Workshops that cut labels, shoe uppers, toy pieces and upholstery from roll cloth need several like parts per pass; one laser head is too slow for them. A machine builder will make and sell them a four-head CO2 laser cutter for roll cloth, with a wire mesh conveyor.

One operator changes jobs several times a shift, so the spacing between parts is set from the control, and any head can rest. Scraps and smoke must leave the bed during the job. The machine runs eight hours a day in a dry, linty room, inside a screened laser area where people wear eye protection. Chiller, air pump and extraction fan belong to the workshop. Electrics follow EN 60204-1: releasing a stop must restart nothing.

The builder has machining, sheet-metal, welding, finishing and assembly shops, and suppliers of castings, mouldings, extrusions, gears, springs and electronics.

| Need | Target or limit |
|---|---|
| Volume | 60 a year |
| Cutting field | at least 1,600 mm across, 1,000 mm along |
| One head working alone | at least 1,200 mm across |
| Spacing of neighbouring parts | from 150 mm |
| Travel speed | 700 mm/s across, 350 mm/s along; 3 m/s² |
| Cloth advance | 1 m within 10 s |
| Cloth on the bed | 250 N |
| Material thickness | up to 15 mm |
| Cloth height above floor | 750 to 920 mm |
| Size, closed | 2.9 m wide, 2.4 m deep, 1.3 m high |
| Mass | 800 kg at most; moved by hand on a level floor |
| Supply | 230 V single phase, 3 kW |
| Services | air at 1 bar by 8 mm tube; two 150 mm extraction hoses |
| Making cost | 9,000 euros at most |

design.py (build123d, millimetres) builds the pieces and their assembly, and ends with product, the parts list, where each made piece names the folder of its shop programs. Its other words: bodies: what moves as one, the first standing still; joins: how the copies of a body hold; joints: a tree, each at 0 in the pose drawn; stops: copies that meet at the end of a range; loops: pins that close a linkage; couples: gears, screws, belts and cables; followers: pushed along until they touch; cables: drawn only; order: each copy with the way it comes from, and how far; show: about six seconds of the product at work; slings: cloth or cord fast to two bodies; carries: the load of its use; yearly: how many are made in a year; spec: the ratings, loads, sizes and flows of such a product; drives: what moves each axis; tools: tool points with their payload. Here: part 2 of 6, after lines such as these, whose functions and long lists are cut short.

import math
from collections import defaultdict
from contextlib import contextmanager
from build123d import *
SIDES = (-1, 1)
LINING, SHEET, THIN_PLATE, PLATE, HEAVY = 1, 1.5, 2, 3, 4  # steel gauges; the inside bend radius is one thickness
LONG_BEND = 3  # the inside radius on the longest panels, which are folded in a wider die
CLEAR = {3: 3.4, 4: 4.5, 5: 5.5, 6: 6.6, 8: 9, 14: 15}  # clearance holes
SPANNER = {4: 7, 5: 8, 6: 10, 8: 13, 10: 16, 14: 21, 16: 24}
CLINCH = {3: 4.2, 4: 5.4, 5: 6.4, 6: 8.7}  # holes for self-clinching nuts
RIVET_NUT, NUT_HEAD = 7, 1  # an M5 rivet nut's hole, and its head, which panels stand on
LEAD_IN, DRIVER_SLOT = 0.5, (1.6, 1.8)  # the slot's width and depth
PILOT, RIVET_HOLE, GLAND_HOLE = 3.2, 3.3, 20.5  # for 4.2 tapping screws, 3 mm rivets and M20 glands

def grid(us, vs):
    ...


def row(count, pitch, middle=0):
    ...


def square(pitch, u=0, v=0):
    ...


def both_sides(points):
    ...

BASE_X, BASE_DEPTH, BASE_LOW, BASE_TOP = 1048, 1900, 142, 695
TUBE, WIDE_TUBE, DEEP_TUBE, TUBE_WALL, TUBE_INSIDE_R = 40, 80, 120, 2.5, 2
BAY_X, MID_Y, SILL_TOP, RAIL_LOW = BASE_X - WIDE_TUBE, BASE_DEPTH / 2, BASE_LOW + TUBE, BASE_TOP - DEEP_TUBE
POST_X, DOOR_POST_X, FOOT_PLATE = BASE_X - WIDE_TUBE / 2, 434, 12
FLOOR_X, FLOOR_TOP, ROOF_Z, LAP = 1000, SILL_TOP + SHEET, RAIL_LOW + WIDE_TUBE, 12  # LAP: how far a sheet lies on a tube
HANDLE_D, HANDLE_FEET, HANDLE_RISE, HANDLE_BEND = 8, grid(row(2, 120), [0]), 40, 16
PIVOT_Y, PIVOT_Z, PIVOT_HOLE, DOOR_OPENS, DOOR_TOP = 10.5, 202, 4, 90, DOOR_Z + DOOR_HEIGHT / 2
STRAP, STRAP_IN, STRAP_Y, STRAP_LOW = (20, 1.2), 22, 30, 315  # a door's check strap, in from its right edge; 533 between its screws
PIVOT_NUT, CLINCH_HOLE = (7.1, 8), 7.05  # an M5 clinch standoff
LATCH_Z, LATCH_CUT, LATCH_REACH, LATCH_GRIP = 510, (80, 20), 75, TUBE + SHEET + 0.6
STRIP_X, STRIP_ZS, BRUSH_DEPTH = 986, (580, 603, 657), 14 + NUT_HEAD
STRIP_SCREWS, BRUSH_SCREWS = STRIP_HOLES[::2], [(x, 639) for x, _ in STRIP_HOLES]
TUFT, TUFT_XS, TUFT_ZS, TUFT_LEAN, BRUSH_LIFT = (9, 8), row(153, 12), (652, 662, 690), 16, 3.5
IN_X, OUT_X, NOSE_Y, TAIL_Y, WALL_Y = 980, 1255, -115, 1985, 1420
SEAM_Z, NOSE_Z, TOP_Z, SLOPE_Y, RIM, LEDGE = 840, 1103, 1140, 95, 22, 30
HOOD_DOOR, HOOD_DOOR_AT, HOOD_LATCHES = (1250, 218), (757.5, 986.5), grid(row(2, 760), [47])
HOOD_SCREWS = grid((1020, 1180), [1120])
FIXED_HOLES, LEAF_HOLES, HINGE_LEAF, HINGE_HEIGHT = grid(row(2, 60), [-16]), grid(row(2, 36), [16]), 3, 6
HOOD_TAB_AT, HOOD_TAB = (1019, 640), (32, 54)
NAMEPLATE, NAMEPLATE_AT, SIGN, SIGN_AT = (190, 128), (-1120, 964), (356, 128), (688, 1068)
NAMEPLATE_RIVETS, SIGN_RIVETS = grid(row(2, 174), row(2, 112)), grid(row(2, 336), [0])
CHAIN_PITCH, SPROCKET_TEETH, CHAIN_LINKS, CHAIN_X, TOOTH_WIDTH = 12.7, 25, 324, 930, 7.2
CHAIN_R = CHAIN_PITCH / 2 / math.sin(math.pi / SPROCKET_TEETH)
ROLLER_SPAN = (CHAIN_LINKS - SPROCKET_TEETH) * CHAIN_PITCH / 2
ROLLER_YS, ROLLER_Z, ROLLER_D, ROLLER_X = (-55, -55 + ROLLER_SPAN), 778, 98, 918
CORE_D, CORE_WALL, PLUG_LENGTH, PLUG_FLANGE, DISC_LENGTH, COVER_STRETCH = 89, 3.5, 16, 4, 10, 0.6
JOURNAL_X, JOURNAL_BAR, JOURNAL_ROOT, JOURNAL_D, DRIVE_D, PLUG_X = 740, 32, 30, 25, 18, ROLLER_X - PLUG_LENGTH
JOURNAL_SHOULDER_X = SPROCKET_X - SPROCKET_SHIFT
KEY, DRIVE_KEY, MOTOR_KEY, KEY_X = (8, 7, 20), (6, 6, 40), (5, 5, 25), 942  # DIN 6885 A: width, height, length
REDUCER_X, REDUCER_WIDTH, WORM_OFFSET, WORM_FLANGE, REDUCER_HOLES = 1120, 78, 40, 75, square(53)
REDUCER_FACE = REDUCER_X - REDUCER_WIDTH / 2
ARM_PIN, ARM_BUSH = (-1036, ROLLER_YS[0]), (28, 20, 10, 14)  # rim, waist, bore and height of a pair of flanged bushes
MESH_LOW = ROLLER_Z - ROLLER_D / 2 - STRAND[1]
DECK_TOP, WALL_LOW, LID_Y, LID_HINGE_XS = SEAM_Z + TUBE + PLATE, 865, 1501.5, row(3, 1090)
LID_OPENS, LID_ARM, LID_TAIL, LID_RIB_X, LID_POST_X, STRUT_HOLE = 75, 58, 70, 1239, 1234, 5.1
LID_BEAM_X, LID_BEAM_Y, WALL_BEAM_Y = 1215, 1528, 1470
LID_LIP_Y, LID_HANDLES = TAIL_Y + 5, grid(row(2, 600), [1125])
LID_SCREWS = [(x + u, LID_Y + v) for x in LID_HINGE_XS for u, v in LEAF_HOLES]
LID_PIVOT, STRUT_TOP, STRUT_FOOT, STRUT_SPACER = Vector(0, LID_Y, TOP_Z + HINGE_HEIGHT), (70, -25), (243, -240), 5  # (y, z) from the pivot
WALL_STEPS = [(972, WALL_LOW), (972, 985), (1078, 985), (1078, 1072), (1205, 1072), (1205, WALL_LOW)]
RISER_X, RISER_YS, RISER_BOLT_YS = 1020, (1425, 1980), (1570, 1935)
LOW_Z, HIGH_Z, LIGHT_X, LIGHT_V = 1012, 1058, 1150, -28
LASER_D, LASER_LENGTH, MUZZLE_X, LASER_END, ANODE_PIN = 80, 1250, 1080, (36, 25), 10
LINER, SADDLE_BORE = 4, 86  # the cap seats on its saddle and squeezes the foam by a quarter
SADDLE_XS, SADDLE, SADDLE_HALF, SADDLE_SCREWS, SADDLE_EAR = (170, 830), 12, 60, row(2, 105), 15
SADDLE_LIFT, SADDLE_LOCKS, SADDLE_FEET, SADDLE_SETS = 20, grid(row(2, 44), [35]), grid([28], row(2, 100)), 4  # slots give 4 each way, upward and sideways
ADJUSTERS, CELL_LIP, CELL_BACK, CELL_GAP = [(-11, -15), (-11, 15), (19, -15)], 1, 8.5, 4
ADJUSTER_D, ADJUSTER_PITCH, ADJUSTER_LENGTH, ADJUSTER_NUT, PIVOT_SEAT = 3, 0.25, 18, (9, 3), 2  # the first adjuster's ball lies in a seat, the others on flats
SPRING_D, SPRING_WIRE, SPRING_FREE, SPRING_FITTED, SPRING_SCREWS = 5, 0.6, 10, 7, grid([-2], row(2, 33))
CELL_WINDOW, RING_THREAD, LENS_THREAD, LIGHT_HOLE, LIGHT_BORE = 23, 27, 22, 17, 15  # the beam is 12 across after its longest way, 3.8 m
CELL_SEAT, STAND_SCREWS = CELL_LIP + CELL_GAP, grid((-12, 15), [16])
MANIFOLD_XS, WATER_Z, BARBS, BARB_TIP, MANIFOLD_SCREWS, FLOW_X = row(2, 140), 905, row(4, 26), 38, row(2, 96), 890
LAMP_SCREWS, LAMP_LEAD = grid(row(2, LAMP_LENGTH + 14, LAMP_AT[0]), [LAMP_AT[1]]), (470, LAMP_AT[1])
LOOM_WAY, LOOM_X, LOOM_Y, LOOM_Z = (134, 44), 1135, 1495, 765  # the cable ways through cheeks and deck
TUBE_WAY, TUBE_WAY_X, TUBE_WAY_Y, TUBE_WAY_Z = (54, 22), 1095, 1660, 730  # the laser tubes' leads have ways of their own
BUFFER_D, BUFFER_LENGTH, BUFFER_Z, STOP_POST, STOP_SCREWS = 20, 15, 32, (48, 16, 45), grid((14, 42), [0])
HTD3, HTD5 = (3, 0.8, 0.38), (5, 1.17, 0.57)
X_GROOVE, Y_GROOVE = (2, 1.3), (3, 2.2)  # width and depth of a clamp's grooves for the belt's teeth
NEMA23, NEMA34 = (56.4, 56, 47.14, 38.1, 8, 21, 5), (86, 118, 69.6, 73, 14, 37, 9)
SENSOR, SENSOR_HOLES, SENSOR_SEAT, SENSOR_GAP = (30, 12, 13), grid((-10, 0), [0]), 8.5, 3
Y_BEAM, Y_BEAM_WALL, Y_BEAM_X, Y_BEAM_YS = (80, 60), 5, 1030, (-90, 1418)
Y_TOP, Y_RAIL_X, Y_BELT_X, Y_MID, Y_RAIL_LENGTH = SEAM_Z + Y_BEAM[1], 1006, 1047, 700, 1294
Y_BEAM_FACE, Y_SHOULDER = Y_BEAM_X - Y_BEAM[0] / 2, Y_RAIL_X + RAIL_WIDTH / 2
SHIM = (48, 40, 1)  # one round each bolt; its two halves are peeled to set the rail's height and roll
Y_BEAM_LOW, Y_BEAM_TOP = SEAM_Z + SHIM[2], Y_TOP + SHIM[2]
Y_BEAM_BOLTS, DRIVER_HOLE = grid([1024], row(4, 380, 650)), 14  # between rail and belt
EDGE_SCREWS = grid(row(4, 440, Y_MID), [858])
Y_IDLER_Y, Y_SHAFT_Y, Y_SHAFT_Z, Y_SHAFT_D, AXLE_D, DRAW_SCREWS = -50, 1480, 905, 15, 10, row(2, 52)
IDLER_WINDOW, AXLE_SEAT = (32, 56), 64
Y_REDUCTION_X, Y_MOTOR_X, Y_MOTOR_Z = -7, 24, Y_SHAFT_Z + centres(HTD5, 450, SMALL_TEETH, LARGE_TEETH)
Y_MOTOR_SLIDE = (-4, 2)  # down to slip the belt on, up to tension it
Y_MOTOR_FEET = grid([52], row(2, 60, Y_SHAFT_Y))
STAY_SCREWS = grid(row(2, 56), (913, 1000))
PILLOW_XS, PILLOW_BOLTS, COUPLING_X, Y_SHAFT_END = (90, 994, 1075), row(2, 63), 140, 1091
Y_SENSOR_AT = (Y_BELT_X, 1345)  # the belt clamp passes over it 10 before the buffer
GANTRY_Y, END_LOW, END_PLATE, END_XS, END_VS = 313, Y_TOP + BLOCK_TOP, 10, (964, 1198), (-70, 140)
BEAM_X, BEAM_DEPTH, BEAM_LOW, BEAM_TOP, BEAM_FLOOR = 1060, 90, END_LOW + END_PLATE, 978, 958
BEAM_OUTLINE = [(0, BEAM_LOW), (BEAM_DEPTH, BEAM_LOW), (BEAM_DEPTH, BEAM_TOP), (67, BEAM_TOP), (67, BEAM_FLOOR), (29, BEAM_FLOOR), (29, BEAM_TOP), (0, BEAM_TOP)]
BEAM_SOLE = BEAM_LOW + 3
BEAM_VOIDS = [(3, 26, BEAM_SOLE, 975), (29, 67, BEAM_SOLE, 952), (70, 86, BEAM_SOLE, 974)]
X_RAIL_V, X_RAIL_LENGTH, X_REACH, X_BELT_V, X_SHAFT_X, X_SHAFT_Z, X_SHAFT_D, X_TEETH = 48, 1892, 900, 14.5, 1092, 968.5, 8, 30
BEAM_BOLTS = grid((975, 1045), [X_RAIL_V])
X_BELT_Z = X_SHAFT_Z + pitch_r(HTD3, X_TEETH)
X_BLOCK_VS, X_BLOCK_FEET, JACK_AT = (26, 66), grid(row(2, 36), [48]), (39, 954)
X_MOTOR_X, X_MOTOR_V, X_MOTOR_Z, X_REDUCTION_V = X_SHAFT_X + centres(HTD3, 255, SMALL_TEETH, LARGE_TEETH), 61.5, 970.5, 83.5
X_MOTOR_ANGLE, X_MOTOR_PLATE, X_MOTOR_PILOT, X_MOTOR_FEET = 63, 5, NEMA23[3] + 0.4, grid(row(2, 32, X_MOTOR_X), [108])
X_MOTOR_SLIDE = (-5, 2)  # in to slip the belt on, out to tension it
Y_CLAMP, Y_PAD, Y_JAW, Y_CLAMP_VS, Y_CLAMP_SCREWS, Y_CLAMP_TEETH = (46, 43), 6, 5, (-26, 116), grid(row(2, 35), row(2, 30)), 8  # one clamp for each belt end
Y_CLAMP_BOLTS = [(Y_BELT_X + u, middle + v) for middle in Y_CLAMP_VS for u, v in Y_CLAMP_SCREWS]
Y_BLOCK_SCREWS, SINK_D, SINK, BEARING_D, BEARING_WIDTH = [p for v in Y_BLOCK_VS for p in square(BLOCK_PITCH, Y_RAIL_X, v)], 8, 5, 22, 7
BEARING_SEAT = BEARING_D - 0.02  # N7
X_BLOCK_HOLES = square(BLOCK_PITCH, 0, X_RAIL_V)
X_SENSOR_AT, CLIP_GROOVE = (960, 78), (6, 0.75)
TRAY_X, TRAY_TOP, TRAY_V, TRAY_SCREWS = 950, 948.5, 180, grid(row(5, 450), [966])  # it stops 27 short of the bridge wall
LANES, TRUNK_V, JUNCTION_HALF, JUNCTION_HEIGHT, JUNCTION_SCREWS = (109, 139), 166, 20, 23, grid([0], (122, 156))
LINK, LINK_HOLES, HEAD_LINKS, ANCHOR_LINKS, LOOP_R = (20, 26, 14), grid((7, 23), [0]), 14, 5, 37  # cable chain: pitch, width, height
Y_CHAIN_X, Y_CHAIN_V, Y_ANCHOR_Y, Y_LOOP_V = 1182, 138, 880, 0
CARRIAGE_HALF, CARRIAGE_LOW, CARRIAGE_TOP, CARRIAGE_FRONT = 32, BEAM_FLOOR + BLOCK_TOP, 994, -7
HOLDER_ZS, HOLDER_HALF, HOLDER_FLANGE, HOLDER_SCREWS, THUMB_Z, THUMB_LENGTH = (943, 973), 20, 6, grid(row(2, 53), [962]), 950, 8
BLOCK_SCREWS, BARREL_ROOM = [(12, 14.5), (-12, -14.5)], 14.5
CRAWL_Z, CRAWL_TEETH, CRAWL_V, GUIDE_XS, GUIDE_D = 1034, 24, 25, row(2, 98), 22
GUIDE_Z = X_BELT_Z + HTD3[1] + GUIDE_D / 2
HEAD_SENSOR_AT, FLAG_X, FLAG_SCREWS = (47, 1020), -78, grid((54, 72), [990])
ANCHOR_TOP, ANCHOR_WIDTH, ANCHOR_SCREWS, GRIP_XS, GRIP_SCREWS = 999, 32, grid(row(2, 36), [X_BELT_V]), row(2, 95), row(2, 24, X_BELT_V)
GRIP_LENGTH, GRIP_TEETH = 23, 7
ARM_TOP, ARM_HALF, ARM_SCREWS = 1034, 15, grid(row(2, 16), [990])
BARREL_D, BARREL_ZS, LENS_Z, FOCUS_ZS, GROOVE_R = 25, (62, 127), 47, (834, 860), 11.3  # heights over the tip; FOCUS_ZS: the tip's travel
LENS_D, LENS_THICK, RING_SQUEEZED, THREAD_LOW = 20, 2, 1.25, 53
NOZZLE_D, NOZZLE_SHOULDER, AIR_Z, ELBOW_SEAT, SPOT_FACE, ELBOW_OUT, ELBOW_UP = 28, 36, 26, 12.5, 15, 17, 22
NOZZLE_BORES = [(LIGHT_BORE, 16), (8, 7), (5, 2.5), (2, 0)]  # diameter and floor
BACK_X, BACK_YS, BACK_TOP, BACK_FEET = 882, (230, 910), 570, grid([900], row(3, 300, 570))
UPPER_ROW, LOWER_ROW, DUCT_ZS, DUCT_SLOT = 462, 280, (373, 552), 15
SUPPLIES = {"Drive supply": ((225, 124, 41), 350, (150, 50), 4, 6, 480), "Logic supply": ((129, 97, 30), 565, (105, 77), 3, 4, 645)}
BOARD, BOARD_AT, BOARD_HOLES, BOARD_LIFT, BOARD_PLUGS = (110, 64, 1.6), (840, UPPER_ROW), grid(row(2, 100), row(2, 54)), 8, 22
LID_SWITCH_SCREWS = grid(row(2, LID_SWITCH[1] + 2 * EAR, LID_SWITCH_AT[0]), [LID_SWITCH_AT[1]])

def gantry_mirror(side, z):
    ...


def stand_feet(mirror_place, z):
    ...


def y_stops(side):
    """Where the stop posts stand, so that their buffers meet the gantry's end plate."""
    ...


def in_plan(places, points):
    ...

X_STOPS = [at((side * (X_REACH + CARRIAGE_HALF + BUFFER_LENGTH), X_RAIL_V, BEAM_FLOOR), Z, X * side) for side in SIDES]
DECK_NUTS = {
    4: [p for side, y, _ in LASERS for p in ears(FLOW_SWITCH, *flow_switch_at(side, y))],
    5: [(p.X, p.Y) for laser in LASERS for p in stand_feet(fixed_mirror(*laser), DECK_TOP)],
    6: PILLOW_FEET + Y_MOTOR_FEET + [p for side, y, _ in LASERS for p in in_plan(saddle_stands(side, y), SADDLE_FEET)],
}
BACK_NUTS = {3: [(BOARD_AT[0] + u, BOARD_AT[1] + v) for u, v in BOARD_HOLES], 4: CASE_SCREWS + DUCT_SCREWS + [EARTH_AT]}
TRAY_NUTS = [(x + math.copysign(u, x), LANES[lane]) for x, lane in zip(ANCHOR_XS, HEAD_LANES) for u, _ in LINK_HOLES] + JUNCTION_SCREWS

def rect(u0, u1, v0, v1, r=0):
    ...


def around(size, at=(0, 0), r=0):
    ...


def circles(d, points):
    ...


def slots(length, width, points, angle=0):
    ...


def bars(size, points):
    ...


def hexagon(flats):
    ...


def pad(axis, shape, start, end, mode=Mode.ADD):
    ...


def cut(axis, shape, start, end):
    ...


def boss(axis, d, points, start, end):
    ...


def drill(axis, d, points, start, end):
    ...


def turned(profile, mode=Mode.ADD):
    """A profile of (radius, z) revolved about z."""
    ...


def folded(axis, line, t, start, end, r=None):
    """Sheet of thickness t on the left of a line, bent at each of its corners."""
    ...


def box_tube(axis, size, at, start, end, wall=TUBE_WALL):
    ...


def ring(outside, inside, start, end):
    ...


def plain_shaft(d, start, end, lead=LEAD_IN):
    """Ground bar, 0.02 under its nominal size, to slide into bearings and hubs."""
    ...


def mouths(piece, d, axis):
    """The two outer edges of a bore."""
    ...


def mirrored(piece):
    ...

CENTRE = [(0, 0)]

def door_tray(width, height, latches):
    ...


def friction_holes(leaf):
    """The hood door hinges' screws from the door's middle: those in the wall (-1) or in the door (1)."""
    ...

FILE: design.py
def make_hood_rail():  # stiffens the hood and takes the latch tongues
    with BuildPart() as piece:
        box_tube("Y", (TUBE, TUBE), (0, TOP_Z - SHEET - TUBE / 2), SLOPE_Y + 10, WALL_Y - 10, SHEET)
    return piece.part


def make_hood_stiffener():  # behind the rim, where the operator leans
    with BuildPart() as piece:
        box_tube("Y", (TUBE / 2, TUBE / 2), (0, TOP_Z - SHEET - TUBE / 4), SLOPE_Y + 10, WALL_Y - 10, SHEET)
    return piece.part


def make_hood_tab():
    with BuildPart() as piece:
        pad("Y", both_sides([(HOOD_TAB[0] / 2, 0), (HOOD_TAB[0] / 2, -HOOD_TAB[1], 4)]), 0, PLATE)
        drill("Y", CLEAR[8], [(0, 18 - HOOD_TAB[1])], 0, PLATE)
    return piece.part


def make_hood_door():
    with BuildPart() as piece:
        door_tray(*HOOD_DOOR, HOOD_LATCHES)
        drill("Z", CLINCH[6], friction_holes(1), -SHEET, 0)
    return piece.part


def shifted(points, by):
    return [(u + by[0], v + by[1]) for u, v in points]


def blank_plate(size, radius, rivets):
    with BuildPart() as piece:
        pad("Y", around(size, r=radius), -SHEET, 0)
        drill("Y", RIVET_HOLE, rivets, -SHEET, 0)
    return piece.part


def make_nameplate():
    return blank_plate(NAMEPLATE, 3, NAMEPLATE_RIVETS)


def make_sign_plate():
    return blank_plate(SIGN, 14, SIGN_RIVETS)


# Conveyor rollers, along z from the middle of the bed
def make_roller_core():
    with BuildPart() as piece:
        ring(CORE_D, CORE_D - 2 * CORE_WALL, PLUG_FLANGE - ROLLER_X, ROLLER_X - PLUG_FLANGE)
    return piece.part


def make_roller_cover():  # floated onto the core with compressed air; it grips by its stretch
    with BuildPart() as piece:
        ring(ROLLER_D, CORE_D - COVER_STRETCH, -ROLLER_X, ROLLER_X)
    return piece.part


def make_roller_plug():  # its flange stops on the core's end and leads the cover on
    with BuildPart() as piece:
        r, rim, hole, seat = CORE_D / 2 - CORE_WALL - 0.15, CORE_D / 2, JOURNAL_ROOT / 2, PLUG_LENGTH - PLUG_FLANGE
        turned([(hole, 0), (r - 1, 0), (r, 1), (r, seat), (rim, seat), (rim, PLUG_LENGTH - 1.5), (rim - 1.5, PLUG_LENGTH), (hole, PLUG_LENGTH)])
    return piece.part


def make_roller_disc():  # holds the journal's inner end on the core's axis
    with BuildPart() as piece:
        r, hole = CORE_D / 2 - CORE_WALL - 0.15, JOURNAL_ROOT / 2
        turned([(hole, 0), (r - 1, 0), (r, 1), (r, DISC_LENGTH), (hole, DISC_LENGTH)])
    return piece.part


def keyseat(key, d, x):
    cut("X", slots(key[2], key[0], [(0, x - JOURNAL_X)], 90), d / 2 - key[1] / 2 - 0.5, d)


def journal_steps(steps):
    """The disc's seat, the plain bar, then steps of (diameter, the x where it ends), each with a lead-in at its outer end."""
    r, start = JOURNAL_ROOT / 2 - 0.01, PLUG_X - JOURNAL_X
    profile = [(0, 0), (r - 0.5, 0), (r, 0.5), (r, DISC_LENGTH), (JOURNAL_BAR / 2, DISC_LENGTH), (JOURNAL_BAR / 2, start)]
    for d, x in steps:
        r, end = d / 2 - 0.01, x - JOURNAL_X
        profile += [(r, start), (r, end - 0.5), (r - 0.5, end)]
        start = end
    turned(profile + [(0, start)])
    keyseat(KEY, JOURNAL_D, KEY_X)


def make_journal():
    with BuildPart() as piece:
        journal_steps([(JOURNAL_ROOT, JOURNAL_SHOULDER_X), (JOURNAL_D, IN_X + 43)])
    return piece.part


def make_drive_journal():
    with BuildPart() as piece:
        journal_steps([(JOURNAL_ROOT, JOURNAL_SHOULDER_X), (JOURNAL_D, REDUCER_FACE), (DRIVE_D, REDUCER_FACE + 66)])
        keyseat(DRIVE_KEY, DRIVE_D, REDUCER_X)
    return piece.part


def make_torque_arm():  # held by one soft-bushed bolt, so that the reducer follows its journal
    with BuildPart() as piece:
        y, low = ROLLER_YS[0], BASE_TOP + (HEAVY + ARM_BUSH[3]) / 2
        folded("Y", [(-REDUCER_FACE, ROLLER_Z + 40), (-REDUCER_FACE, low), (ARM_PIN[0] + 20, low)], HEAVY, y - 45, y + 45)
        drill("X", 36, [(y, ROLLER_Z)], -REDUCER_X, 0)
        drill("X", CLEAR[6], [(y + u, ROLLER_Z + v) for u, v in REDUCER_HOLES], -REDUCER_X, 0)
        drill("Z", ARM_BUSH[1], [ARM_PIN], low, low + HEAVY)
    return piece.part


def make_edge_strip():  # covers the edge chain
    with BuildPart() as piece:
        folded("Y", [(912, 833), (925, SEAM_Z), (Y_BEAM_FACE, SEAM_Z), (Y_BEAM_FACE, 868)], SHEET, 0, 2 * Y_MID)
        drill("X", CLEAR[4], EDGE_SCREWS, IN_X, Y_BEAM_FACE)
    return piece.part


# Bridge
def make_bridge_wall():
    with BuildPart() as piece:
        folded("X", [(LID_Y - 1.5, TOP_Z), (WALL_Y, TOP_Z), (WALL_Y, WALL_LOW)], SHEET, SHEET - OUT_X, OUT_X - SHEET)
        for side in SIDES:
            cut("Y", [(side * x, z) for x, z in WALL_STEPS], WALL_Y, WALL_Y + SHEET)
        for d, points in ((PILOT, both_sides(HOOD_SCREWS) + LAMP_SCREWS), (10, [LAMP_LEAD]), (CLEAR[5], STAY_SCREWS), (RIVET_HOLE, shifted(SIGN_RIVETS, SIGN_AT))):
            drill("Y", d, points, WALL_Y, WALL_Y + SHEET)
        drill("Z", PILOT, [(x + u, LID_Y + v) for x in LID_HINGE_XS for u, v in FIXED_HOLES], TOP_Z - SHEET, TOP_Z)
    return piece.part


def make_bridge_deck():
    with BuildPart() as piece:
        through = DECK_TOP - PLATE, DECK_TOP
        pad("Z", rect(SHEET - OUT_X, OUT_X - SHEET, WALL_Y + SHEET, TAIL_Y - SHEET), *through)
        cut("Z", around((28, 98), (Y_REDUCTION_X, Y_SHAFT_Y), 3), *through)
        for side in SIDES:
            cut("Z", around(LOOM_WAY[::-1], (side * LOOM_X, LOOM_Y), 10), *through)
            cut("Z", around(TUBE_WAY[::-1], (side * TUBE_WAY_X, TUBE_WAY_Y), 10), *through)
        drill("Z", DRIVER_HOLE, grid(row(2, 2 * RISER_X), RISER_BOLT_YS), *through)
        for d, points in DECK_NUTS.items():
            drill("Z", CLINCH[d], points, *through)
    return piece.part


def make_bridge_back():
    with BuildPart() as piece:
        folded("X", [(TAIL_Y, WALL_LOW), (TAIL_Y, TOP_Z - SHEET), (TAIL_Y - 16, TOP_Z - SHEET)], SHEET, SHEET - OUT_X, OUT_X - SHEET)
        drill("Y", 14, grid(MANIFOLD_XS, [WATER_Z]), TAIL_Y - SHEET, TAIL_Y)
        drill("Y", CLEAR[5], [(x + u, WATER_Z) for x, u in grid(MANIFOLD_XS, MANIFOLD_SCREWS)], TAIL_Y - SHEET, TAIL_Y)
        drill("Y", PILOT, LID_SWITCH_SCREWS, TAIL_Y - SHEET, TAIL_Y)
    return piece.part


def make_bridge_end():
    with BuildPart() as piece:
        pad("X", rect(WALL_Y, TAIL_Y, SEAM_Z, TOP_Z, 2), -SHEET / 2, SHEET / 2)
    return piece.part


def make_bridge_riser():
    with BuildPart() as piece:
        box_tube("Y", (TUBE, TUBE), (0, SEAM_Z + TUBE / 2), *RISER_YS)
        drill("Z", CLEAR[6], grid([0], RISER_BOLT_YS), SEAM_Z, SEAM_Z + TUBE_WALL)
        drill("Z", DRIVER_HOLE, grid([0], RISER_BOLT_YS), SEAM_Z + TUBE / 2, DECK_TOP)
    return piece.part


def make_bridge_lid():
    with BuildPart() as piece:
        folded("X", [(LID_LIP_Y, TOP_Z - RIM), (LID_LIP_Y, TOP_Z), (LID_Y + 1.5, TOP_Z), (LID_Y + 1.5, TOP_Z - RIM)], SHEET, 3 - OUT_X, OUT_X - 3, LONG_BEND)
        drill("Z", PILOT, LID_SCREWS, TOP_Z - SHEET, TOP_Z)
        drill("Y", CLEAR[4], [p for handle in LID_HANDLES for p in shifted(HANDLE_FEET, handle)], TAIL_Y, LID_LIP_Y)
    return piece.part


def make_lid_rib():  # takes a gas spring; its tail meets the post when the lid is open. The origin is on the hinge
    with BuildPart() as piece:
        top = -HINGE_HEIGHT - SHEET
        pad("X", [(7, top), (460, top), (460, top - 15, 5), (140, -LID_ARM, 20), (-LID_TAIL, -LID_ARM, 3), (-LID_TAIL, -31, 3), (7, -31, 3)], -HEAVY / 2, HEAVY / 2)
        drill("X", STRUT_HOLE, [STRUT_TOP], -HEAVY, HEAVY)
    return piece.part


def make_lid_beam():  # takes the hinges, and keeps the lid from sagging between them
    with BuildPart() as piece:
        box_tube("X", (TUBE, TUBE), (LID_BEAM_Y, TOP_Z - SHEET - TUBE / 2), -LID_BEAM_X, LID_BEAM_X, SHEET)
        drill("Z", PILOT, LID_SCREWS, TOP_Z - 2 * SHEET, TOP_Z)
    return piece.part


def make_wall_beam():  # bears the gas springs' thrust under the hinges
    with BuildPart() as piece:
        box_tube("X", (TUBE / 2, TUBE / 2), (WALL_BEAM_Y, TOP_Z - SHEET - TUBE / 4), SHEET - OUT_X, OUT_X - SHEET, SHEET)
    return piece.part


def make_lid_post():  # the lid's stop and the gas spring's foot. The origin is on the hinge
    with BuildPart() as piece:
        low, (y, z) = DECK_TOP - LID_PIVOT.Z, STRUT_FOOT
        heel, nose = (Vector(u, -LID_ARM).rotate(Axis.Z, LID_OPENS) for u in (-LID_TAIL - 60, 18 - LID_TAIL))
        pad("X", [(heel.X, low), (heel.X, heel.Y), (nose.X, nose.Y, 3), (nose.X + 16, nose.Y, 3), (nose.X + 24, z + 7, 25), (y + 12, z + 7, 3), (y + 12, low)], -FOOT_PLATE / 2, FOOT_PLATE / 2)
        drill("X", 5, [STRUT_FOOT], -FOOT_PLATE, FOOT_PLATE)
    return piece.part


def make_saddle_foot():
    with BuildPart() as piece:
        face, length = SADDLE / 2, CLEAR[6] + 2 * SADDLE_SETS
        folded("Y", [(face, 50), (face, 0), (40, 0)], PLATE, -64, 64)
        cut("X", slots(length, CLEAR[6], SADDLE_LOCKS, 90), face, face + PLATE)
        cut("Z", slots(length, CLEAR[6], SADDLE_FEET, 90), 0, PLATE)
    return piece.part


def tube_saddle(height):
    with BuildPart() as piece:
        pad("Z", both_sides([(34, SADDLE_LIFT - height, 3), (34, -60, 10), (SADDLE_HALF, -25, 5), (SADDLE_HALF, 0)]), -SADDLE / 2, SADDLE / 2)
        drill("Z", SADDLE_BORE, CENTRE, -SADDLE, SADDLE)
        drill("Z", 6, shifted(SADDLE_LOCKS, (0, -height)), -SADDLE, SADDLE)
        drill("Y", 5, grid(SADDLE_SCREWS, [0]), -13, 0)
    return piece.part


def make_low_saddle():
    return tube_saddle(LOW_Z - DECK_TOP)


def make_high_saddle():
    return tube_saddle(HIGH_Z - DECK_TOP)


def make_saddle_cap():
    with BuildPart() as piece:
        pad("Z", both_sides([(23, 54, 10), (47, 31, 10), (47, SADDLE_EAR), (SADDLE_HALF, SADDLE_EAR, 2), (SADDLE_HALF, 0)]), -SADDLE / 2, SADDLE / 2)
        drill("Z", SADDLE_BORE, CENTRE, -SADDLE, SADDLE)
        drill("Y", CLEAR[5], grid(SADDLE_SCREWS, [0]), 0, SADDLE_EAR)
    return piece.part


def make_saddle_liner():
    with BuildPart() as piece:
        ring(LASER_D + 2 * LINER, LASER_D - 0.2, -SADDLE / 2, SADDLE / 2)
    return piece.part


# Mirror mounts: the origin is the middle of the mirror's face, +z lies behind it
def make_mirror_cell():
    with BuildPart() as piece:
        pad("Z", rect(-16, 24, -20, 20, 3), -CELL_LIP, CELL_BACK)
        drill("Z", CELL_WINDOW, CENTRE, -CELL_LIP, 0)
        drill("Z", RING_THREAD - 1, CENTRE, 0, CELL_BACK)
        drill("Z", RING_THREAD, CENTRE, 1.5, CELL_BACK)  # M27 x 1, round a 25 mm mirror
        drill("Z", ADJUSTER_D, ADJUSTERS, -CELL_LIP, CELL_BACK)
        drill("Z", CLEAR[3], SPRING_SCREWS, -CELL_LIP, CELL_BACK)
    return piece.part


def make_mirror_ring():  # M27 x 1, slotted for a key
    with BuildPart() as piece:
        r, hole = RING_THREAD / 2, CELL_WINDOW / 2 - 1
        turned([(hole, 3), (r - 0.7, 3), (r, 3.7), (r, 11), (hole, 11)])
        cut("Z", bars((RING_THREAD + 2, DRIVER_SLOT[0]), CENTRE), 11 - DRIVER_SLOT[1], 11)
    return piece.part


def make_mirror_spring():  # pressed 3 shorter than it is when free; two hold a cell on its adjusters with 23 N
    with BuildPart() as piece:
        ring(SPRING_D, SPRING_D - 2 * SPRING_WIRE, 0, SPRING_FITTED)
    return piece.part


def mirror_stand(height, mirrors=(0,)):
    with BuildPart() as piece:
        folded("X", [(-height, 26), (-height, -CELL_SEAT - PLATE), (mirrors[-1] + 23, -CELL_SEAT - PLATE)], PLATE, -28, 29)
        cut("Z", slots(42, LIGHT_HOLE, grid([0], mirrors)), -CELL_SEAT - PLATE, 0)
        for d, points in ((3, SPRING_SCREWS), (PIVOT_SEAT, ADJUSTERS[:1])):
            drill("Z", d, [(u, v + y) for u, v in points for y in mirrors], -CELL_SEAT - PLATE, 0)
        drill("Y", CLEAR[5], STAND_SCREWS, -height, PLATE - height)
    return piece.part


def make_low_mirror_stand():
    return mirror_stand(LOW_Z - DECK_TOP)


def make_high_mirror_stand():
    return mirror_stand(HIGH_Z - DECK_TOP)


def make_gantry_mirror_stand():
    return mirror_stand(LOW_Z - BEAM_LOW, (0, HIGH_Z - LOW_Z))


# Y axis
def rail_beam():
    with BuildPart() as piece:
        top = Y_BEAM_TOP - Y_BEAM_WALL, Y_BEAM_TOP
        box_tube("Y", Y_BEAM, (Y_BEAM_X, Y_BEAM_LOW + Y_BEAM[1] / 2), *Y_BEAM_YS, Y_BEAM_WALL)
        cut("Z", rect(Y_BEAM_FACE, Y_SHOULDER, Y_IDLER_Y, Y_BEAM_YS[1]), Y_TOP, Y_BEAM_TOP)  # the rail's seat and datum shoulder
        cut("Z", around((Y_BEAM[0], AXLE_SEAT), (Y_BEAM_X, Y_IDLER_Y)), Y_TOP, Y_BEAM_TOP)
        cut("Z", around(IDLER_WINDOW, (Y_BELT_X, Y_IDLER_Y), 9), *top)
        drill("Z", 4, grid([Y_RAIL_X], rail_holes(Y_RAIL_LENGTH, Y_MID)), *top)
        drill("Z", 5, in_plan(y_stops(1), STOP_SCREWS), *top)
        drill("Z", DRIVER_HOLE, Y_BEAM_BOLTS, *top)
        cut("Z", slots(11, CLEAR[6], Y_BEAM_BOLTS), Y_BEAM_LOW, Y_BEAM_LOW + Y_BEAM_WALL)  # to set the rails parallel
        drill("X", 4, EDGE_SCREWS, Y_BEAM_FACE, Y_BEAM_X)
    return piece.part


def make_right_rail_beam():
    with BuildPart() as piece:
        add(rail_beam())
        drill("Z", 3, [(Y_SENSOR_AT[0], Y_SENSOR_AT[1] - u) for u, _ in SENSOR_HOLES], Y_BEAM_TOP - Y_BEAM_WALL, Y_BEAM_TOP)
    return piece.part


def make_left_rail_beam():
    return mirrored(rail_beam())


def make_stop_post():  # takes a buffer end-on at x = 0
    with BuildPart() as piece:
        length, width, height = STOP_POST
        pad("X", rect(-width / 2, width / 2, 0, height), 0, length)
        drill("X", 6, [(0, BUFFER_Z)], 0, 9)
        drill("Z", CLEAR[5], STOP_SCREWS, 0, height)
    return piece.part


def make_draw_plate():  # closes the rail beam and takes the idler's draw screws
    with BuildPart() as piece:
        pad("Z", rect(-35, 35, -45, 12, 3), 0, HEAVY)
        drill("Z", CLEAR[5], grid(DRAW_SCREWS, [0]), 0, HEAVY)
    return piece.part


def make_idler_axle():
    with BuildPart() as piece:
        plain_shaft(AXLE_D, -34, 34)
        drill("X", 5, grid([0], DRAW_SCREWS), -AXLE_D, AXLE_D)
    return piece.part


def make_centre_shaft():  # ground bar
    with BuildPart() as piece:
        plain_shaft(Y_SHAFT_D, 1 - COUPLING_X, COUPLING_X - 1)
    return piece.part


def make_half_shaft():  # ground bar
    with BuildPart() as piece:
        plain_shaft(Y_SHAFT_D, COUPLING_X + 1, Y_SHAFT_END)
    return piece.part


def make_y_motor_bracket():
    with BuildPart() as piece:
        back = Y_MOTOR_X - HEAVY
        folded("Y", [(back, Y_MOTOR_Z + 46), (back, DECK_TOP), (68, DECK_TOP)], HEAVY, WALL_Y + SHEET + HEAVY, Y_SHAFT_Y + 46)
        cut("X", slots(80, 20, [(Y_SHAFT_Y, Y_SHAFT_Z - 30)], 90), back, 68)  # straddles the cross shaft
        down, up = Y_MOTOR_SLIDE
        middle = Y_SHAFT_Y, Y_MOTOR_Z + (down + up) / 2
        for d, points in ((NEMA34[3] + 0.5, [middle]), (CLEAR[6], square(NEMA34[2], *middle))):
            cut("X", slots(d + up - down, d, points, 90), back, Y_MOTOR_X)
        drill("Z", CLEAR[6], Y_MOTOR_FEET, DECK_TOP, DECK_TOP + HEAVY)
    return piece.part


def make_y_motor_stay():  # ties the motor's bracket to the bridge wall
    with BuildPart() as piece:
        pad("Y", both_sides([(20, 930, 5), (20, 903, 3), (38, 903, 3), (38, 1010, 3)]), 0, HEAVY)
        drill("Y", 5, STAY_SCREWS, 0, HEAVY)
    return piece.part

# Gantry
def make_gantry_beam():
    with BuildPart() as piece:
        pad("X", [(v, z, 1) for v, z in BEAM_OUTLINE], -BEAM_X, BEAM_X)
        for void in BEAM_VOIDS:
            cut("X", rect(*void, 1), -BEAM_X, BEAM_X)
        drill("Z", 4, grid(rail_holes(X_RAIL_LENGTH), [X_RAIL_V]), BEAM_FLOOR - 8, BEAM_FLOOR)
        drill("Z", 5, in_plan(X_STOPS, STOP_SCREWS), BEAM_FLOOR - 8, BEAM_FLOOR)
        drill("Z", CLEAR[6], both_sides(BEAM_BOLTS), BEAM_LOW, BEAM_SOLE)
        drill("Z", DRIVER_HOLE, both_sides(BEAM_BOLTS), BEAM_SOLE + 1, BEAM_FLOOR)
        drill("Z", 3, [(X_SENSOR_AT[0] - u, X_SENSOR_AT[1]) for u, _ in SENSOR_HOLES], BEAM_TOP - 8, BEAM_TOP)
        drill("Y", 4, TRAY_SCREWS, BEAM_DEPTH - 8, BEAM_DEPTH)
    return piece.part


def end_plate(side):
    with BuildPart() as piece:
        def placed(points):
            return [(side * x, *rest) for x, *rest in points]

        pad("Z", placed(rect(*END_XS, *END_VS, 6)), END_LOW, BEAM_LOW)
        drill("Z", CLEAR[4], placed(Y_BLOCK_SCREWS + Y_CLAMP_BOLTS), END_LOW, BEAM_LOW)
        drill("Z", SINK_D, placed(Y_BLOCK_SCREWS + Y_CLAMP_BOLTS), BEAM_LOW - SINK, BEAM_LOW)
        drill("Z", 6, placed(BEAM_BOLTS), END_LOW, BEAM_LOW)
        drill("Z", 3, placed([(Y_CHAIN_X, Y_CHAIN_V - u) for u, _ in LINK_HOLES]), END_LOW, BEAM_LOW)
        drill("Z", 5, [tuple(p)[:2] for p in stand_feet(gantry_mirror(side, LOW_Z), BEAM_LOW)], END_LOW, BEAM_LOW)
        cut("Z", slots(12, CLEAR[5], placed([(X_SHAFT_X + u, v) for u, v in X_BLOCK_FEET])), END_LOW, BEAM_LOW)
    return piece.part


def make_right_end_plate():
    with BuildPart() as piece:
        add(end_plate(1))
        cut("Z", around((30, 23), (X_SHAFT_X, X_REDUCTION_V), 5), END_LOW, BEAM_LOW)  # clears the large pulley
        drill("Z", 5, X_MOTOR_FEET, END_LOW, BEAM_LOW)
    return piece.part


def make_left_end_plate():
    return end_plate(-1)


def make_y_belt_pad():
    with BuildPart() as piece:
        pad("Z", around(Y_CLAMP, r=2), -Y_PAD, 0)
        drill("Z", CLEAR[4], Y_CLAMP_SCREWS, -Y_PAD, 0)
    return piece.part


def make_y_belt_clamp():
    with BuildPart() as piece:
        pad("Z", around(Y_CLAMP, r=2), -Y_JAW, 0)
        cut("Z", slots(28, Y_GROOVE[0], grid([0], row(Y_CLAMP_TEETH, HTD5[0]))), -Y_GROOVE[1], 0)
        drill("Z", 4, Y_CLAMP_SCREWS, -Y_JAW, 0)
    return piece.part


def make_bearing_block():  # for two 608 bearings
    with BuildPart() as piece:
        front, back = X_BLOCK_VS
        pad("Y", rect(-26, 26, BEAM_LOW, 988, 2), front, back)
        drill("Y", BEARING_D - 3, [(0, X_SHAFT_Z)], front, back)
        drill("Y", BEARING_SEAT, [(0, X_SHAFT_Z)], front, front + BEARING_WIDTH)
        drill("Y", BEARING_SEAT, [(0, X_SHAFT_Z)], back - BEARING_WIDTH, back)
        chamfer(mouths(piece, BEARING_SEAT, Axis.Y), LEAD_IN)
        drill("Z", 5, X_BLOCK_FEET, BEAM_LOW, BEAM_LOW + 14)
        drill("X", 5, [JACK_AT], -26, 26)
        drill("X", CLEAR[5], [JACK_AT], -26, 12)
    return piece.part


def x_shaft(end):  # with a collar before its bearings and a DIN 6799 groove behind them
    with BuildPart() as piece:
        r, seat, (front, back) = X_SHAFT_D / 2 - 0.01, X_SHAFT_D / 2 + 0.0045, X_BLOCK_VS  # the pulleys slide on; the bearing seat is m5
        turned([(0, 4), (r - 0.5, 4), (r, 4.5), (r, front - 2), (5.5, front - 2), (5.5, front), (seat, front), (seat, back + 1.5), (r, back + 2.5), (r, end - 0.5), (r - 0.5, end), (0, end)])
        turned(rect(CLIP_GROOVE[0] / 2, seat, back, back + CLIP_GROOVE[1]), Mode.SUBTRACT)
    return piece.part


def make_x_drive_shaft():
    return x_shaft(94)


def make_x_idler_shaft():
    return x_shaft(70)


def make_x_motor_plate():  # a length of steel angle; the screws in its foot lie open from above, behind the belt
    with BuildPart() as piece:
        front, back, foot, (slack, tight) = X_MOTOR_V, X_MOTOR_V + X_MOTOR_PLATE, BEAM_LOW + X_MOTOR_PLATE, X_MOTOR_SLIDE
        toe, top = front + X_MOTOR_ANGLE, BEAM_LOW + X_MOTOR_ANGLE
        pad("X", [(front, BEAM_LOW), (toe, BEAM_LOW), (toe, foot), (back, foot), (back, top), (front, top)], *row(2, 62, X_MOTOR_X))
        drill("Y", X_MOTOR_PILOT, [(X_MOTOR_X, X_MOTOR_Z)], front, back)
        drill("Y", 5, square(NEMA23[2], X_MOTOR_X, X_MOTOR_Z), front, back)
        cut("Z", slots(CLEAR[5] + tight - slack, CLEAR[5], shifted(X_MOTOR_FEET, (-(slack + tight) / 2, 0))), BEAM_LOW, foot)
    return piece.part


def make_gantry_chain_tray():
    with BuildPart() as piece:
        low = TRAY_TOP - SHEET
        folded("X", [(BEAM_DEPTH, BEAM_TOP - 3), (BEAM_DEPTH, low), (TRAY_V, low), (TRAY_V, low + 16)], SHEET, -TRAY_X, TRAY_X, LONG_BEND)
        drill("Y", CLEAR[4], TRAY_SCREWS, BEAM_DEPTH, BEAM_DEPTH + SHEET)
        drill("Z", CLINCH[3], TRAY_NUTS, low, TRAY_TOP)
    return piece.part


# Heads: x = 0 is the nozzle's axis
def make_carriage():  # a length of extruded angle
    with BuildPart() as piece:
        pad("X", [(CARRIAGE_FRONT, 945, 1), (-1, 945, 1), (-1, CARRIAGE_LOW, 2), (BEAM_DEPTH, CARRIAGE_LOW, 1), (BEAM_DEPTH, CARRIAGE_TOP, 1), (CARRIAGE_FRONT, CARRIAGE_TOP, 1)], -CARRIAGE_HALF, CARRIAGE_HALF)
        drill("Z", CLEAR[4], X_BLOCK_HOLES, CARRIAGE_LOW, CARRIAGE_TOP)
        drill("Z", 4, ANCHOR_SCREWS, CARRIAGE_LOW, CARRIAGE_TOP)
        drill("Y", 4, ARM_SCREWS, BEAM_DEPTH - 12, BEAM_DEPTH)
        drill("Y", 4, HOLDER_SCREWS, CARRIAGE_FRONT, 0)
        drill("X", 4, FLAG_SCREWS, -CARRIAGE_HALF, 10 - CARRIAGE_HALF)
    return piece.part


def make_spacing_flag():  # passes behind the switch of the head on its left, 4 before their least spacing
    with BuildPart() as piece:
        v, z = CRAWL_V + PLATE + SENSOR[2] + SENSOR_GAP, HEAD_SENSOR_AT[1]
        folded("Z", [(FLAG_X, v), (-CARRIAGE_HALF, v), (-CARRIAGE_HALF, 84)], THIN_PLATE, CARRIAGE_LOW - 3, z + 8)
        cut("Y", rect(2 * FLAG_X, -CARRIAGE_HALF - 12, BEAM_LOW, z - 8, 3), v, v + THIN_PLATE)
        drill("X", CLEAR[4], FLAG_SCREWS, FLAG_X, 0)
    return piece.part


def make_home_flag():  # passes over the X home switch 10 before the buffer
    with BuildPart() as piece:
        pad("Z", [(-20, 54, 4), (22, 54, 4), (22, 66, 4), (62, 66, 4), (62, 88, 4), (-20, 88, 4)], 0, PLATE)
        drill("Z", CLEAR[4], X_BLOCK_HOLES, 0, PLATE)
    return piece.part


def make_head_motor_bracket():
    with BuildPart() as piece:
        faces = CRAWL_V, CRAWL_V + PLATE
        neck, top = CARRIAGE_TOP + 8, CRAWL_Z + 31
        folded("X", [(CRAWL_V, top), (CRAWL_V, CARRIAGE_TOP), (68, CARRIAGE_TOP)], PLATE, -22, 22)
        pad("Y", both_sides([(38, neck, 2), (38, CARRIAGE_LOW, 3), (58, CARRIAGE_LOW, 5), (58, neck + 4, 5), (53, 1027, 3), (37, 1030, 3), (37, top, 4)]), *faces)
        drill("Y", NEMA23[3] + 0.4, [(0, CRAWL_Z)], *faces)
        drill("Y", CLINCH[5], square(NEMA23[2], 0, CRAWL_Z), *faces)
        drill("Y", 5.2, grid(GUIDE_XS, [GUIDE_Z]), *faces)
        drill("Y", 3, [(HEAD_SENSOR_AT[0] + u, HEAD_SENSOR_AT[1]) for u, _ in SENSOR_HOLES], *faces)
        drill("Z", CLEAR[4], X_BLOCK_HOLES, CARRIAGE_TOP, CARRIAGE_TOP + PLATE)
    return piece.part


def make_belt_anchor():  # straddles the master carriage and holds both ends of the X belt
    with BuildPart() as piece:
        low, end, faces = X_BELT_Z + HTD3[1], GRIP_XS[1] + GRIP_LENGTH / 2, row(2, ANCHOR_WIDTH, X_BELT_V)
        pad("Y", both_sides([(36.5, CARRIAGE_TOP, 4.2), (36.5, low), (end, low), (end, ANCHOR_TOP, 2)]), *faces)
        drill("Z", CLEAR[4], ANCHOR_SCREWS, low, ANCHOR_TOP)
        drill("Z", CLEAR[3], grid(GRIP_XS, GRIP_SCREWS), low, ANCHOR_TOP)
    return piece.part


def make_x_belt_clamp():
    with BuildPart() as piece:
        pad("Z", around((GRIP_LENGTH, ANCHOR_WIDTH), (0, X_BELT_V), 2), -PLATE, 0)
        cut("Z", slots(17.5, X_GROOVE[0], grid(row(GRIP_TEETH, HTD3[0]), [X_BELT_V]), 90), -X_GROOVE[1], 0)
        drill("Z", 3, grid([0], GRIP_SCREWS), -PLATE, 0)
    return piece.part


def chain_arm(lane):  # it ends in its own lane, so that an outer head passes the inner heads' chain loops
    with BuildPart() as piece:
        folded("X", [(LANES[lane] + 8, ARM_TOP), (BEAM_DEPTH, ARM_TOP), (BEAM_DEPTH, CARRIAGE_LOW - 3)], PLATE, -ARM_HALF, ARM_HALF)
        drill("Y", CLEAR[4], ARM_SCREWS, BEAM_DEPTH, BEAM_DEPTH + PLATE)
        drill("Z", 3, [(u - ARM_HALF, LANES[lane]) for u, _ in LINK_HOLES], CARRIAGE_TOP, ARM_TOP)
    return piece.part


def make_short_chain_arm():
    return chain_arm(0)


def make_long_chain_arm():
    return chain_arm(1)


def make_barrel_holder():
    with BuildPart() as piece:
        back = CARRIAGE_FRONT - LIGHT_V
        pad("Z", both_sides([(18, -HOLDER_HALF, 3), (18, back - HOLDER_FLANGE, 4.2), (CARRIAGE_HALF, back - HOLDER_FLANGE, 1), (CARRIAGE_HALF, back, 1)]), *HOLDER_ZS)
        drill("Z", BARREL_D, CENTRE, *HOLDER_ZS)
        chamfer(mouths(piece, BARREL_D, Axis.Z), LEAD_IN)
        drill("Z", CLEAR[3], BLOCK_SCREWS, *HOLDER_ZS)
        drill("Y", CLEAR[4], HOLDER_SCREWS, 0, back)
        drill("X", 4, [(0, THUMB_Z)], 0, HOLDER_HALF)
    return piece.part


def mirror_block(height):  # the origin is the mirror's middle; the light comes in from -x and leaves downward
    with BuildPart() as piece:
        slant = -CELL_SEAT * math.sqrt(2)
        pad("Y", [(-22, -height), (18, -height), (18, slant - 18), (-20, slant + 20), (-22, slant + 20)], -HOLDER_HALF, HOLDER_HALF)
        drill("X", LIGHT_HOLE, CENTRE, -22, 0)
        drill("Z", LIGHT_HOLE, CENTRE, -height, 0)
        drill("Z", BARREL_D + 0.5, CENTRE, -height, BARREL_ROOM - height)
        drill("Z", 3, BLOCK_SCREWS, -height, 8 - height)
        with Locations(Rot(0, 45, 0)):
            with Locations(*[(u, v, -CELL_SEAT) for u, v in SPRING_SCREWS]):
                Hole(1.5, 8)
            with Locations((*ADJUSTERS[0], -CELL_SEAT)):
                Hole(PIVOT_SEAT / 2, 3)
    return piece.part


def make_low_mirror_block():
    return mirror_block(LOW_Z - HOLDER_ZS[1])


def make_high_mirror_block():
    return mirror_block(HIGH_Z - HOLDER_ZS[1])


def make_lens_barrel():  # its M22 x 1 spigot presses the O-ring onto the lens
    with BuildPart() as piece:
        r, hole, crest, (low, top), nose = BARREL_D / 2 - 0.025, LIGHT_HOLE / 2, LENS_THREAD / 2, BARREL_ZS, LENS_Z + LENS_THICK + RING_SQUEEZED
        spigot = [(hole, nose), (crest - 1, nose), (crest - 1, THREAD_LOW + 1), (crest, THREAD_LOW + 2), (crest, low - 2), (crest - 1, low - 2), (crest - 1, low)]
        turned([*spigot, (r, low), (r, top - 0.5), (r - 0.5, top), (hole, top)])
        cut("X", slots(FOCUS_ZS[1] - FOCUS_ZS[0] + 4.1, 4.5, [(0, THUMB_Z - sum(FOCUS_ZS) / 2)], 90), GROOVE_R, BARREL_D)  # the thumb screw runs in it
    return piece.part


def make_nozzle():  # a cup that unscrews with the 20 mm lens lying in it; a cone leads the lens into its pocket
    with BuildPart() as piece:
        r, neck, root, pocket, top = NOZZLE_D / 2, BARREL_D / 2, LENS_THREAD / 2, LENS_D / 2 + 0.1, BARREL_ZS[0]
        cup = [(root, top), (root, THREAD_LOW), (root - 0.5, THREAD_LOW), (root - 0.5, THREAD_LOW - 1.5), (pocket, THREAD_LOW - 3), (pocket, LENS_Z), (0, LENS_Z)]
        turned([(0, 0), (2.5, 0), (10, 14), (r, 18), (r, NOZZLE_SHOULDER), (neck, NOZZLE_SHOULDER), (neck, top), *cup])
        for d, floor in NOZZLE_BORES:
            drill("Z", d, CENTRE, floor, LENS_Z)
        drill("X", 6, [(0, AIR_Z)], 0, r)
        drill("X", SPOT_FACE, [(0, AIR_Z)], ELBOW_SEAT, r)  # a flat seat for the elbow's seal
    return piece.part


# Electrics
def make_back_plate():
    with BuildPart() as piece:
        back = BACK_X - THIN_PLATE
        folded("Y", [(back, BACK_TOP), (back, FLOOR_TOP), (BACK_X + 30, FLOOR_TOP)], THIN_PLATE, *BACK_YS)
        drill("Z", CLEAR[4], BACK_FEET, FLOOR_TOP, FLOOR_TOP + THIN_PLATE)
        for d, points in BACK_NUTS.items():
            drill("X", CLINCH[d], points, back, BACK_X)
        for _, y, (along, across), d, *_ in SUPPLIES.values():
            drill("X", CLEAR[d], grid(row(2, along, y), row(2, across, LOWER_ROW)), back, BACK_X)
    return piece.part


def make_interlock_board():
    with BuildPart() as piece:
        pad("Z", around(BOARD), 0, BOARD[2])
        drill("Z", 3.2, BOARD_HOLES, 0, BOARD[2])
    return piece.part


# Standard fasteners
def shank(d, length):
    return [(0, -length), (0.38 * d, -length), (d / 2, 0.12 * d - length), (d / 2, 0)]


def make_cap_screw(d, length):
    with BuildPart() as piece:
        head, key = {3: (5.5, 2.5), 4: (7, 3), 5: (8.5, 4), 6: (10, 5), 8: (13, 6)}[d]
        turned(shank(d, length) + [(head / 2, 0), (head / 2, 0.9 * d), (0.45 * head, d), (0, d)])
        cut("Z", hexagon(key), 0.45 * d, d)
    return piece.part


def make_button_screw(d, length):
    with BuildPart() as piece:
        turned(shank(d, length) + [(0.95 * d, 0), (0.95 * d, 0.15 * d), (0.72 * d, 0.38 * d), (0.38 * d, 0.55 * d), (0, 0.55 * d)])
        cut("Z", hexagon({3: 1.9, 4: 2.5, 5: 3}[d]), 0.22 * d, d)
    return piece.part


def make_countersunk_screw(d, length):
    with BuildPart() as piece:
        turned(shank(d, length)[:-1] + [(d / 2, -0.62 * d), (1.12 * d, 0), (0, 0)])
        cut("Z", hexagon(d * 2 / 3), -0.4 * d, 0)
    return piece.part


def make_hexagon_bolt(d, length):
    with BuildPart() as piece:
        turned(shank(d, length) + [(0, 0)])
        pad("Z", hexagon(SPANNER[d]), 0, {5: 3.5, 6: 4, 8: 5.3, 10: 6.4, 14: 8.8}[d])
    return piece.part


def make_set_screw(d, length):
    with BuildPart() as piece:
        turned(shank(d, length) + [(0, 0)])
        cut("Z", hexagon(d / 2), -0.4 * length, 0)
    return piece.part


def make_tapping_screw(d, length):
    with BuildPart() as piece:
        turned([(0, -length), (0.4, -length), (d / 2, 0.8 * d - length), (d / 2, 0), (4, 0), (4, 2), (2.6, 3.5), (0, 3.5)])
        for size in ((4, 0.8), (0.8, 4)):
            cut("Z", around(size), 1.6, 3.5)
    return piece.part


def make_nut(d):
    with BuildPart() as piece:
        pad("Z", hexagon(SPANNER[d]), 0, {4: 3.2, 5: 4.7, 6: 5.2, 10: 8.4, 14: 12.8, 16: 14.8}[d])
        drill("Z", d, CENTRE, 0, d)
    return piece.part


def make_lock_nut(d):
    with BuildPart() as piece:
        add(make_nut(d))
        ring(SPANNER[d] - 1, d, 0, {5: 6.2, 6: 7}[d])
    return piece.part


WASHERS = {3: (7, 3.2, 0.5), 4: (9, 4.3, 0.8), 5: (10, 5.3, 1), 6: (12, 6.4, 1.6)}


def make_washer(d):
    with BuildPart() as piece:
        outside, inside, t = WASHERS[d]
        ring(outside, inside, 0, t)
    return piece.part


def make_clinch_nut(d):
    with BuildPart() as piece:
        body, height = {3: (6.3, 1.5), 4: (7.9, 2), 5: (8.7, 2), 6: (11, 4)}[d]
        ring(body, d, 0, height)
        ring(CLINCH[d], d, -0.9, 0)
    return piece.part


def make_rivet_nut():  # swelled into its hole; the collar that folds behind the wall is left off
    with BuildPart() as piece:
        turned([(2.8, NUT_HEAD), (5, NUT_HEAD), (5, 0), (RIVET_NUT / 2, 0), (RIVET_NUT / 2, -12), (2.5, -12), (2.5, -6.5), (2.8, -6.5)])
    return piece.part


def make_strut_spacer():
    with BuildPart() as piece:
        ring(12, 6.2, 0, STRUT_SPACER)
    return piece.part


def make_pivot_standoff():
    with BuildPart() as piece:
        ring(PIVOT_NUT[0], 5, 0, PIVOT_NUT[1])
    return piece.part


def make_rivet():
    with BuildPart() as piece:
        turned([(0, -4.8), (1.8, -4.5), (2.6, -3), (1.5, -3), (1.5, 0), (2.6, 0), (1.8, 1.5), (0, 1.8)])
    return piece.part


def make_e_clip():
    with BuildPart() as piece:
        ring(12, 6, 0, 0.7)
        cut("Z", rect(0, 7, -2.6, 2.6), 0, 0.7)
    return piece.part


def parallel_key(key):
    with BuildPart() as piece:
        pad("X", slots(key[2], key[0], CENTRE, 90), -key[1] / 2 - 0.5, key[1] / 2 - 0.5)
    return piece.part


def make_sprocket_key():
    return parallel_key(KEY)


def make_reducer_key():
    return parallel_key(DRIVE_KEY)


def make_motor_key():
    return parallel_key(MOTOR_KEY)


def make_strip_spacer():
    with BuildPart() as piece:
        ring(10, 5.3, NUT_HEAD, BRUSH_DEPTH)
    return piece.part


def make_board_spacer():
    with BuildPart() as piece:
        ring(6, 3.2, 0, BOARD_LIFT)
    return piece.part


def knurled_screw(d, length, head):
    with BuildPart() as piece:
        turned(shank(d, length) + [(d - 0.5, 0), (d - 0.5, 3), (head / 2, 3), (head / 2, 9.5), (head / 2 - 0.5, 10), (0, 10)])
    return piece.part


def make_mirror_adjuster():
    with BuildPart() as piece:
        r = ADJUSTER_D / 2
        turned([(0, r - ADJUSTER_LENGTH), (r, r - ADJUSTER_LENGTH), (r, 0), (4, 0), (4, 5.5), (3.5, 6), (0, 6)])
        with Locations((0, 0, r - ADJUSTER_LENGTH)):
            Sphere(r)
    return piece.part


def make_adjuster_nut():
    with BuildPart() as piece:
        ring(ADJUSTER_NUT[0], ADJUSTER_D, 0, ADJUSTER_NUT[1])
    return piece.part


def make_beam_shim():
    with BuildPart() as piece:
        pad("Z", around(SHIM), 0, SHIM[2])
        drill("Z", CLEAR[6], CENTRE, 0, SHIM[2])
    return piece.part


def make_thumb_screw():
    return knurled_screw(4, 8, 11)


# Feet and door furniture
def make_levelling_foot():  # its sole is z = 0, the stud points to -z
    with BuildPart() as piece:
        turned([(0, 0), (45, 0), (45, -18, 6), (14, -24), (8, -24), (8, -175), (0, -175)])
        pad("Z", hexagon(24), -40, -24)
    return piece.part


def make_latch_case():
    with BuildPart() as piece:
        pad("Z", around((88, 27), r=1.5), 0, 3)
        pad("Z", around([size - 0.4 for size in LATCH_CUT]), -20, 0)
        cut("Z", rect(-25, 31, -10, 10), 1.5, 3)
        pad("Z", rect(-23, -9, -8.5, 8.5, 1), 1.5, 3.5)  # the button
        pad("Z", rect(-7.5, 30, -9, 9, 1), 1.5, 3)  # the handle
        drill("Z", 8.1, CENTRE, -20, -5)
    return piece.part


def make_latch_stirrup():
    with BuildPart() as piece:
        pad("Y", both_sides([(40.5, -20), (40.5, -SHEET), (42.5, -SHEET), (42.5, -22, 2)]), -10, 10)
        drill("Z", 9, CENTRE, -22, -20)
        boss("Z", 7, grid(row(2, 50), [0]), -24.5, -22)
    return piece.part


def make_latch_tongue():
    with BuildPart() as piece:
        boss("Z", 8, CENTRE, -LATCH_GRIP, -5)
        pad("Z", rect(-10, 10, -10, LATCH_REACH, 4), -LATCH_GRIP - 3, -LATCH_GRIP)
    return piece.part


def make_bow_handle():
    with BuildPart() as piece:
        with BuildLine(Plane.XZ) as bow:
            x = HANDLE_FEET[1][0]
            FilletPolyline(*both_sides([(x, HANDLE_RISE), (x, 0)]), radius=HANDLE_BEND)
        sweep(circles(HANDLE_D, HANDLE_FEET[:1]), bow.line)
        drill("Z", 4, HANDLE_FEET, 0, 10)
    return piece.part


def make_fixed_hinge_leaf():
    with BuildPart() as piece:
        pad("Z", rect(-40, 40, -25, -5.5, 2), 0, HINGE_LEAF)
        for x in (-40, 20):
            boss("X", 10, [(0, HINGE_HEIGHT)], x, x + 20)
            pad("X", rect(-7, -1, 1, HINGE_LEAF), x, x + 20)
        boss("X", 4, [(0, HINGE_HEIGHT)], -20, 20)
        drill("Z", CLEAR[4], FIXED_HOLES, 0, HINGE_LEAF)
    return piece.part


def make_moving_hinge_leaf():
    with BuildPart() as piece:
        pad("Z", rect(-40, 40, 5.5, 25, 2), 0, HINGE_LEAF)
        boss("X", 10, [(0, HINGE_HEIGHT)], -19.9, 19.9)
        pad("X", rect(1, 7, 1, HINGE_LEAF), -19.9, 19.9)
        drill("X", 4.1, [(0, HINGE_HEIGHT)], -20, 20)
        drill("Z", CLEAR[4], LEAF_HOLES, 0, HINGE_LEAF)
    return piece.part


def make_door_strap():  # hangs in a loop from the front rail to the shut door's top flange
    with BuildPart() as piece:
        (width, t), rail, flange = STRAP, RAIL_LOW - NUT_HEAD, DOOR_TOP - PIVOT_NUT[1]
        loop = [(STRAP_Y + 11, rail), (STRAP_Y + 11, STRAP_LOW), (PIVOT_Y + 11, STRAP_LOW), (PIVOT_Y + 11, flange - t)]
        folded("X", [(STRAP_Y - 8, rail), *loop, (PIVOT_Y - 8, flange - t)][::-1], t, -width / 2, width / 2, 4)
        drill("Z", CLEAR[5], grid([0], (PIVOT_Y, STRAP_Y)), flange - t, rail)
    return piece.part


def make_brush_back():
    with BuildPart() as piece:
        pad("X", rect(-BRUSH_DEPTH, 0, 625, TUFT_ZS[1]), -936, 936)
        drill("Y", PILOT, BRUSH_SCREWS, -BRUSH_DEPTH, -2)
        cut("Z", around((2 * TUFT_XS[-1] + TUFT[0], TUFT[1]), (0, -BRUSH_DEPTH / 2)), TUFT_ZS[0], TUFT_ZS[1])
    return piece.part


def make_brush_bristles():  # 68 long when free, 2 more than the room under the mesh, which bends them over to the rear
    with BuildPart() as tuft:
        (front, rear), (_, root, knee) = row(2, TUFT[1], -BRUSH_DEPTH / 2), TUFT_ZS
        pad("X", [(front, root), (rear, root), (rear, knee, 120), (rear + TUFT_LEAN, MESH_LOW), (front + TUFT_LEAN, MESH_LOW), (front, knee, 120)], *row(2, TUFT[0]))
    with BuildPart() as piece:
        pad("Z", around((2 * TUFT_XS[-1] + TUFT[0], TUFT[1]), (0, -BRUSH_DEPTH / 2)), TUFT_ZS[0], root)
        with Locations(*grid(TUFT_XS, [0])):
            add(tuft.part)
    return piece.part


# Conveyor parts
def belt_outline(wheels, offset):
    """The outline round wheels (u, v, radius) taken clockwise; a negative radius bears on the belt's back."""
    pairs = list(zip(wheels, wheels[1:] + wheels[:1]))
    angles = [math.atan2(b[1] - a[1], b[0] - a[0]) + math.acos((a[2] - b[2]) / math.dist(a[:2], b[:2])) for a, b in pairs]

    def on(wheel, angle):
        return wheel[0] + (wheel[2] + offset) * math.cos(angle), wheel[1] + (wheel[2] + offset) * math.sin(angle)

    with BuildSketch() as shape:
        with BuildLine():
            for (a, b), arrives, leaves in zip(pairs, angles[-1:] + angles, angles):
                TangentArc(on(a, arrives), on(a, leaves), tangent=(math.sin(arrives), -math.cos(arrives)))
                Line(on(a, leaves), on(b, leaves))
        make_face()
    return shape.sketch


def band(axis, wheels, outside, inside, start, end):
    pad(axis, belt_outline(wheels, outside) - belt_outline(wheels, -inside), start, end)


def chain_pin(k, radius=CHAIN_R):
    """Pin k of the edge chain, as (y, z) from the front roller's axis; pin 0 is at that roller's top."""
    run, wrap = ROLLER_SPAN / CHAIN_PITCH, SPROCKET_TEETH / 2
    lower, k = divmod(k % CHAIN_LINKS, CHAIN_LINKS / 2)
    angle = max(k - run, 0) * math.pi / wrap
    y, z = min(k, run) * CHAIN_PITCH + radius * math.sin(angle), radius * math.cos(angle)
    return (ROLLER_SPAN - y, -z) if lower else (y, z)
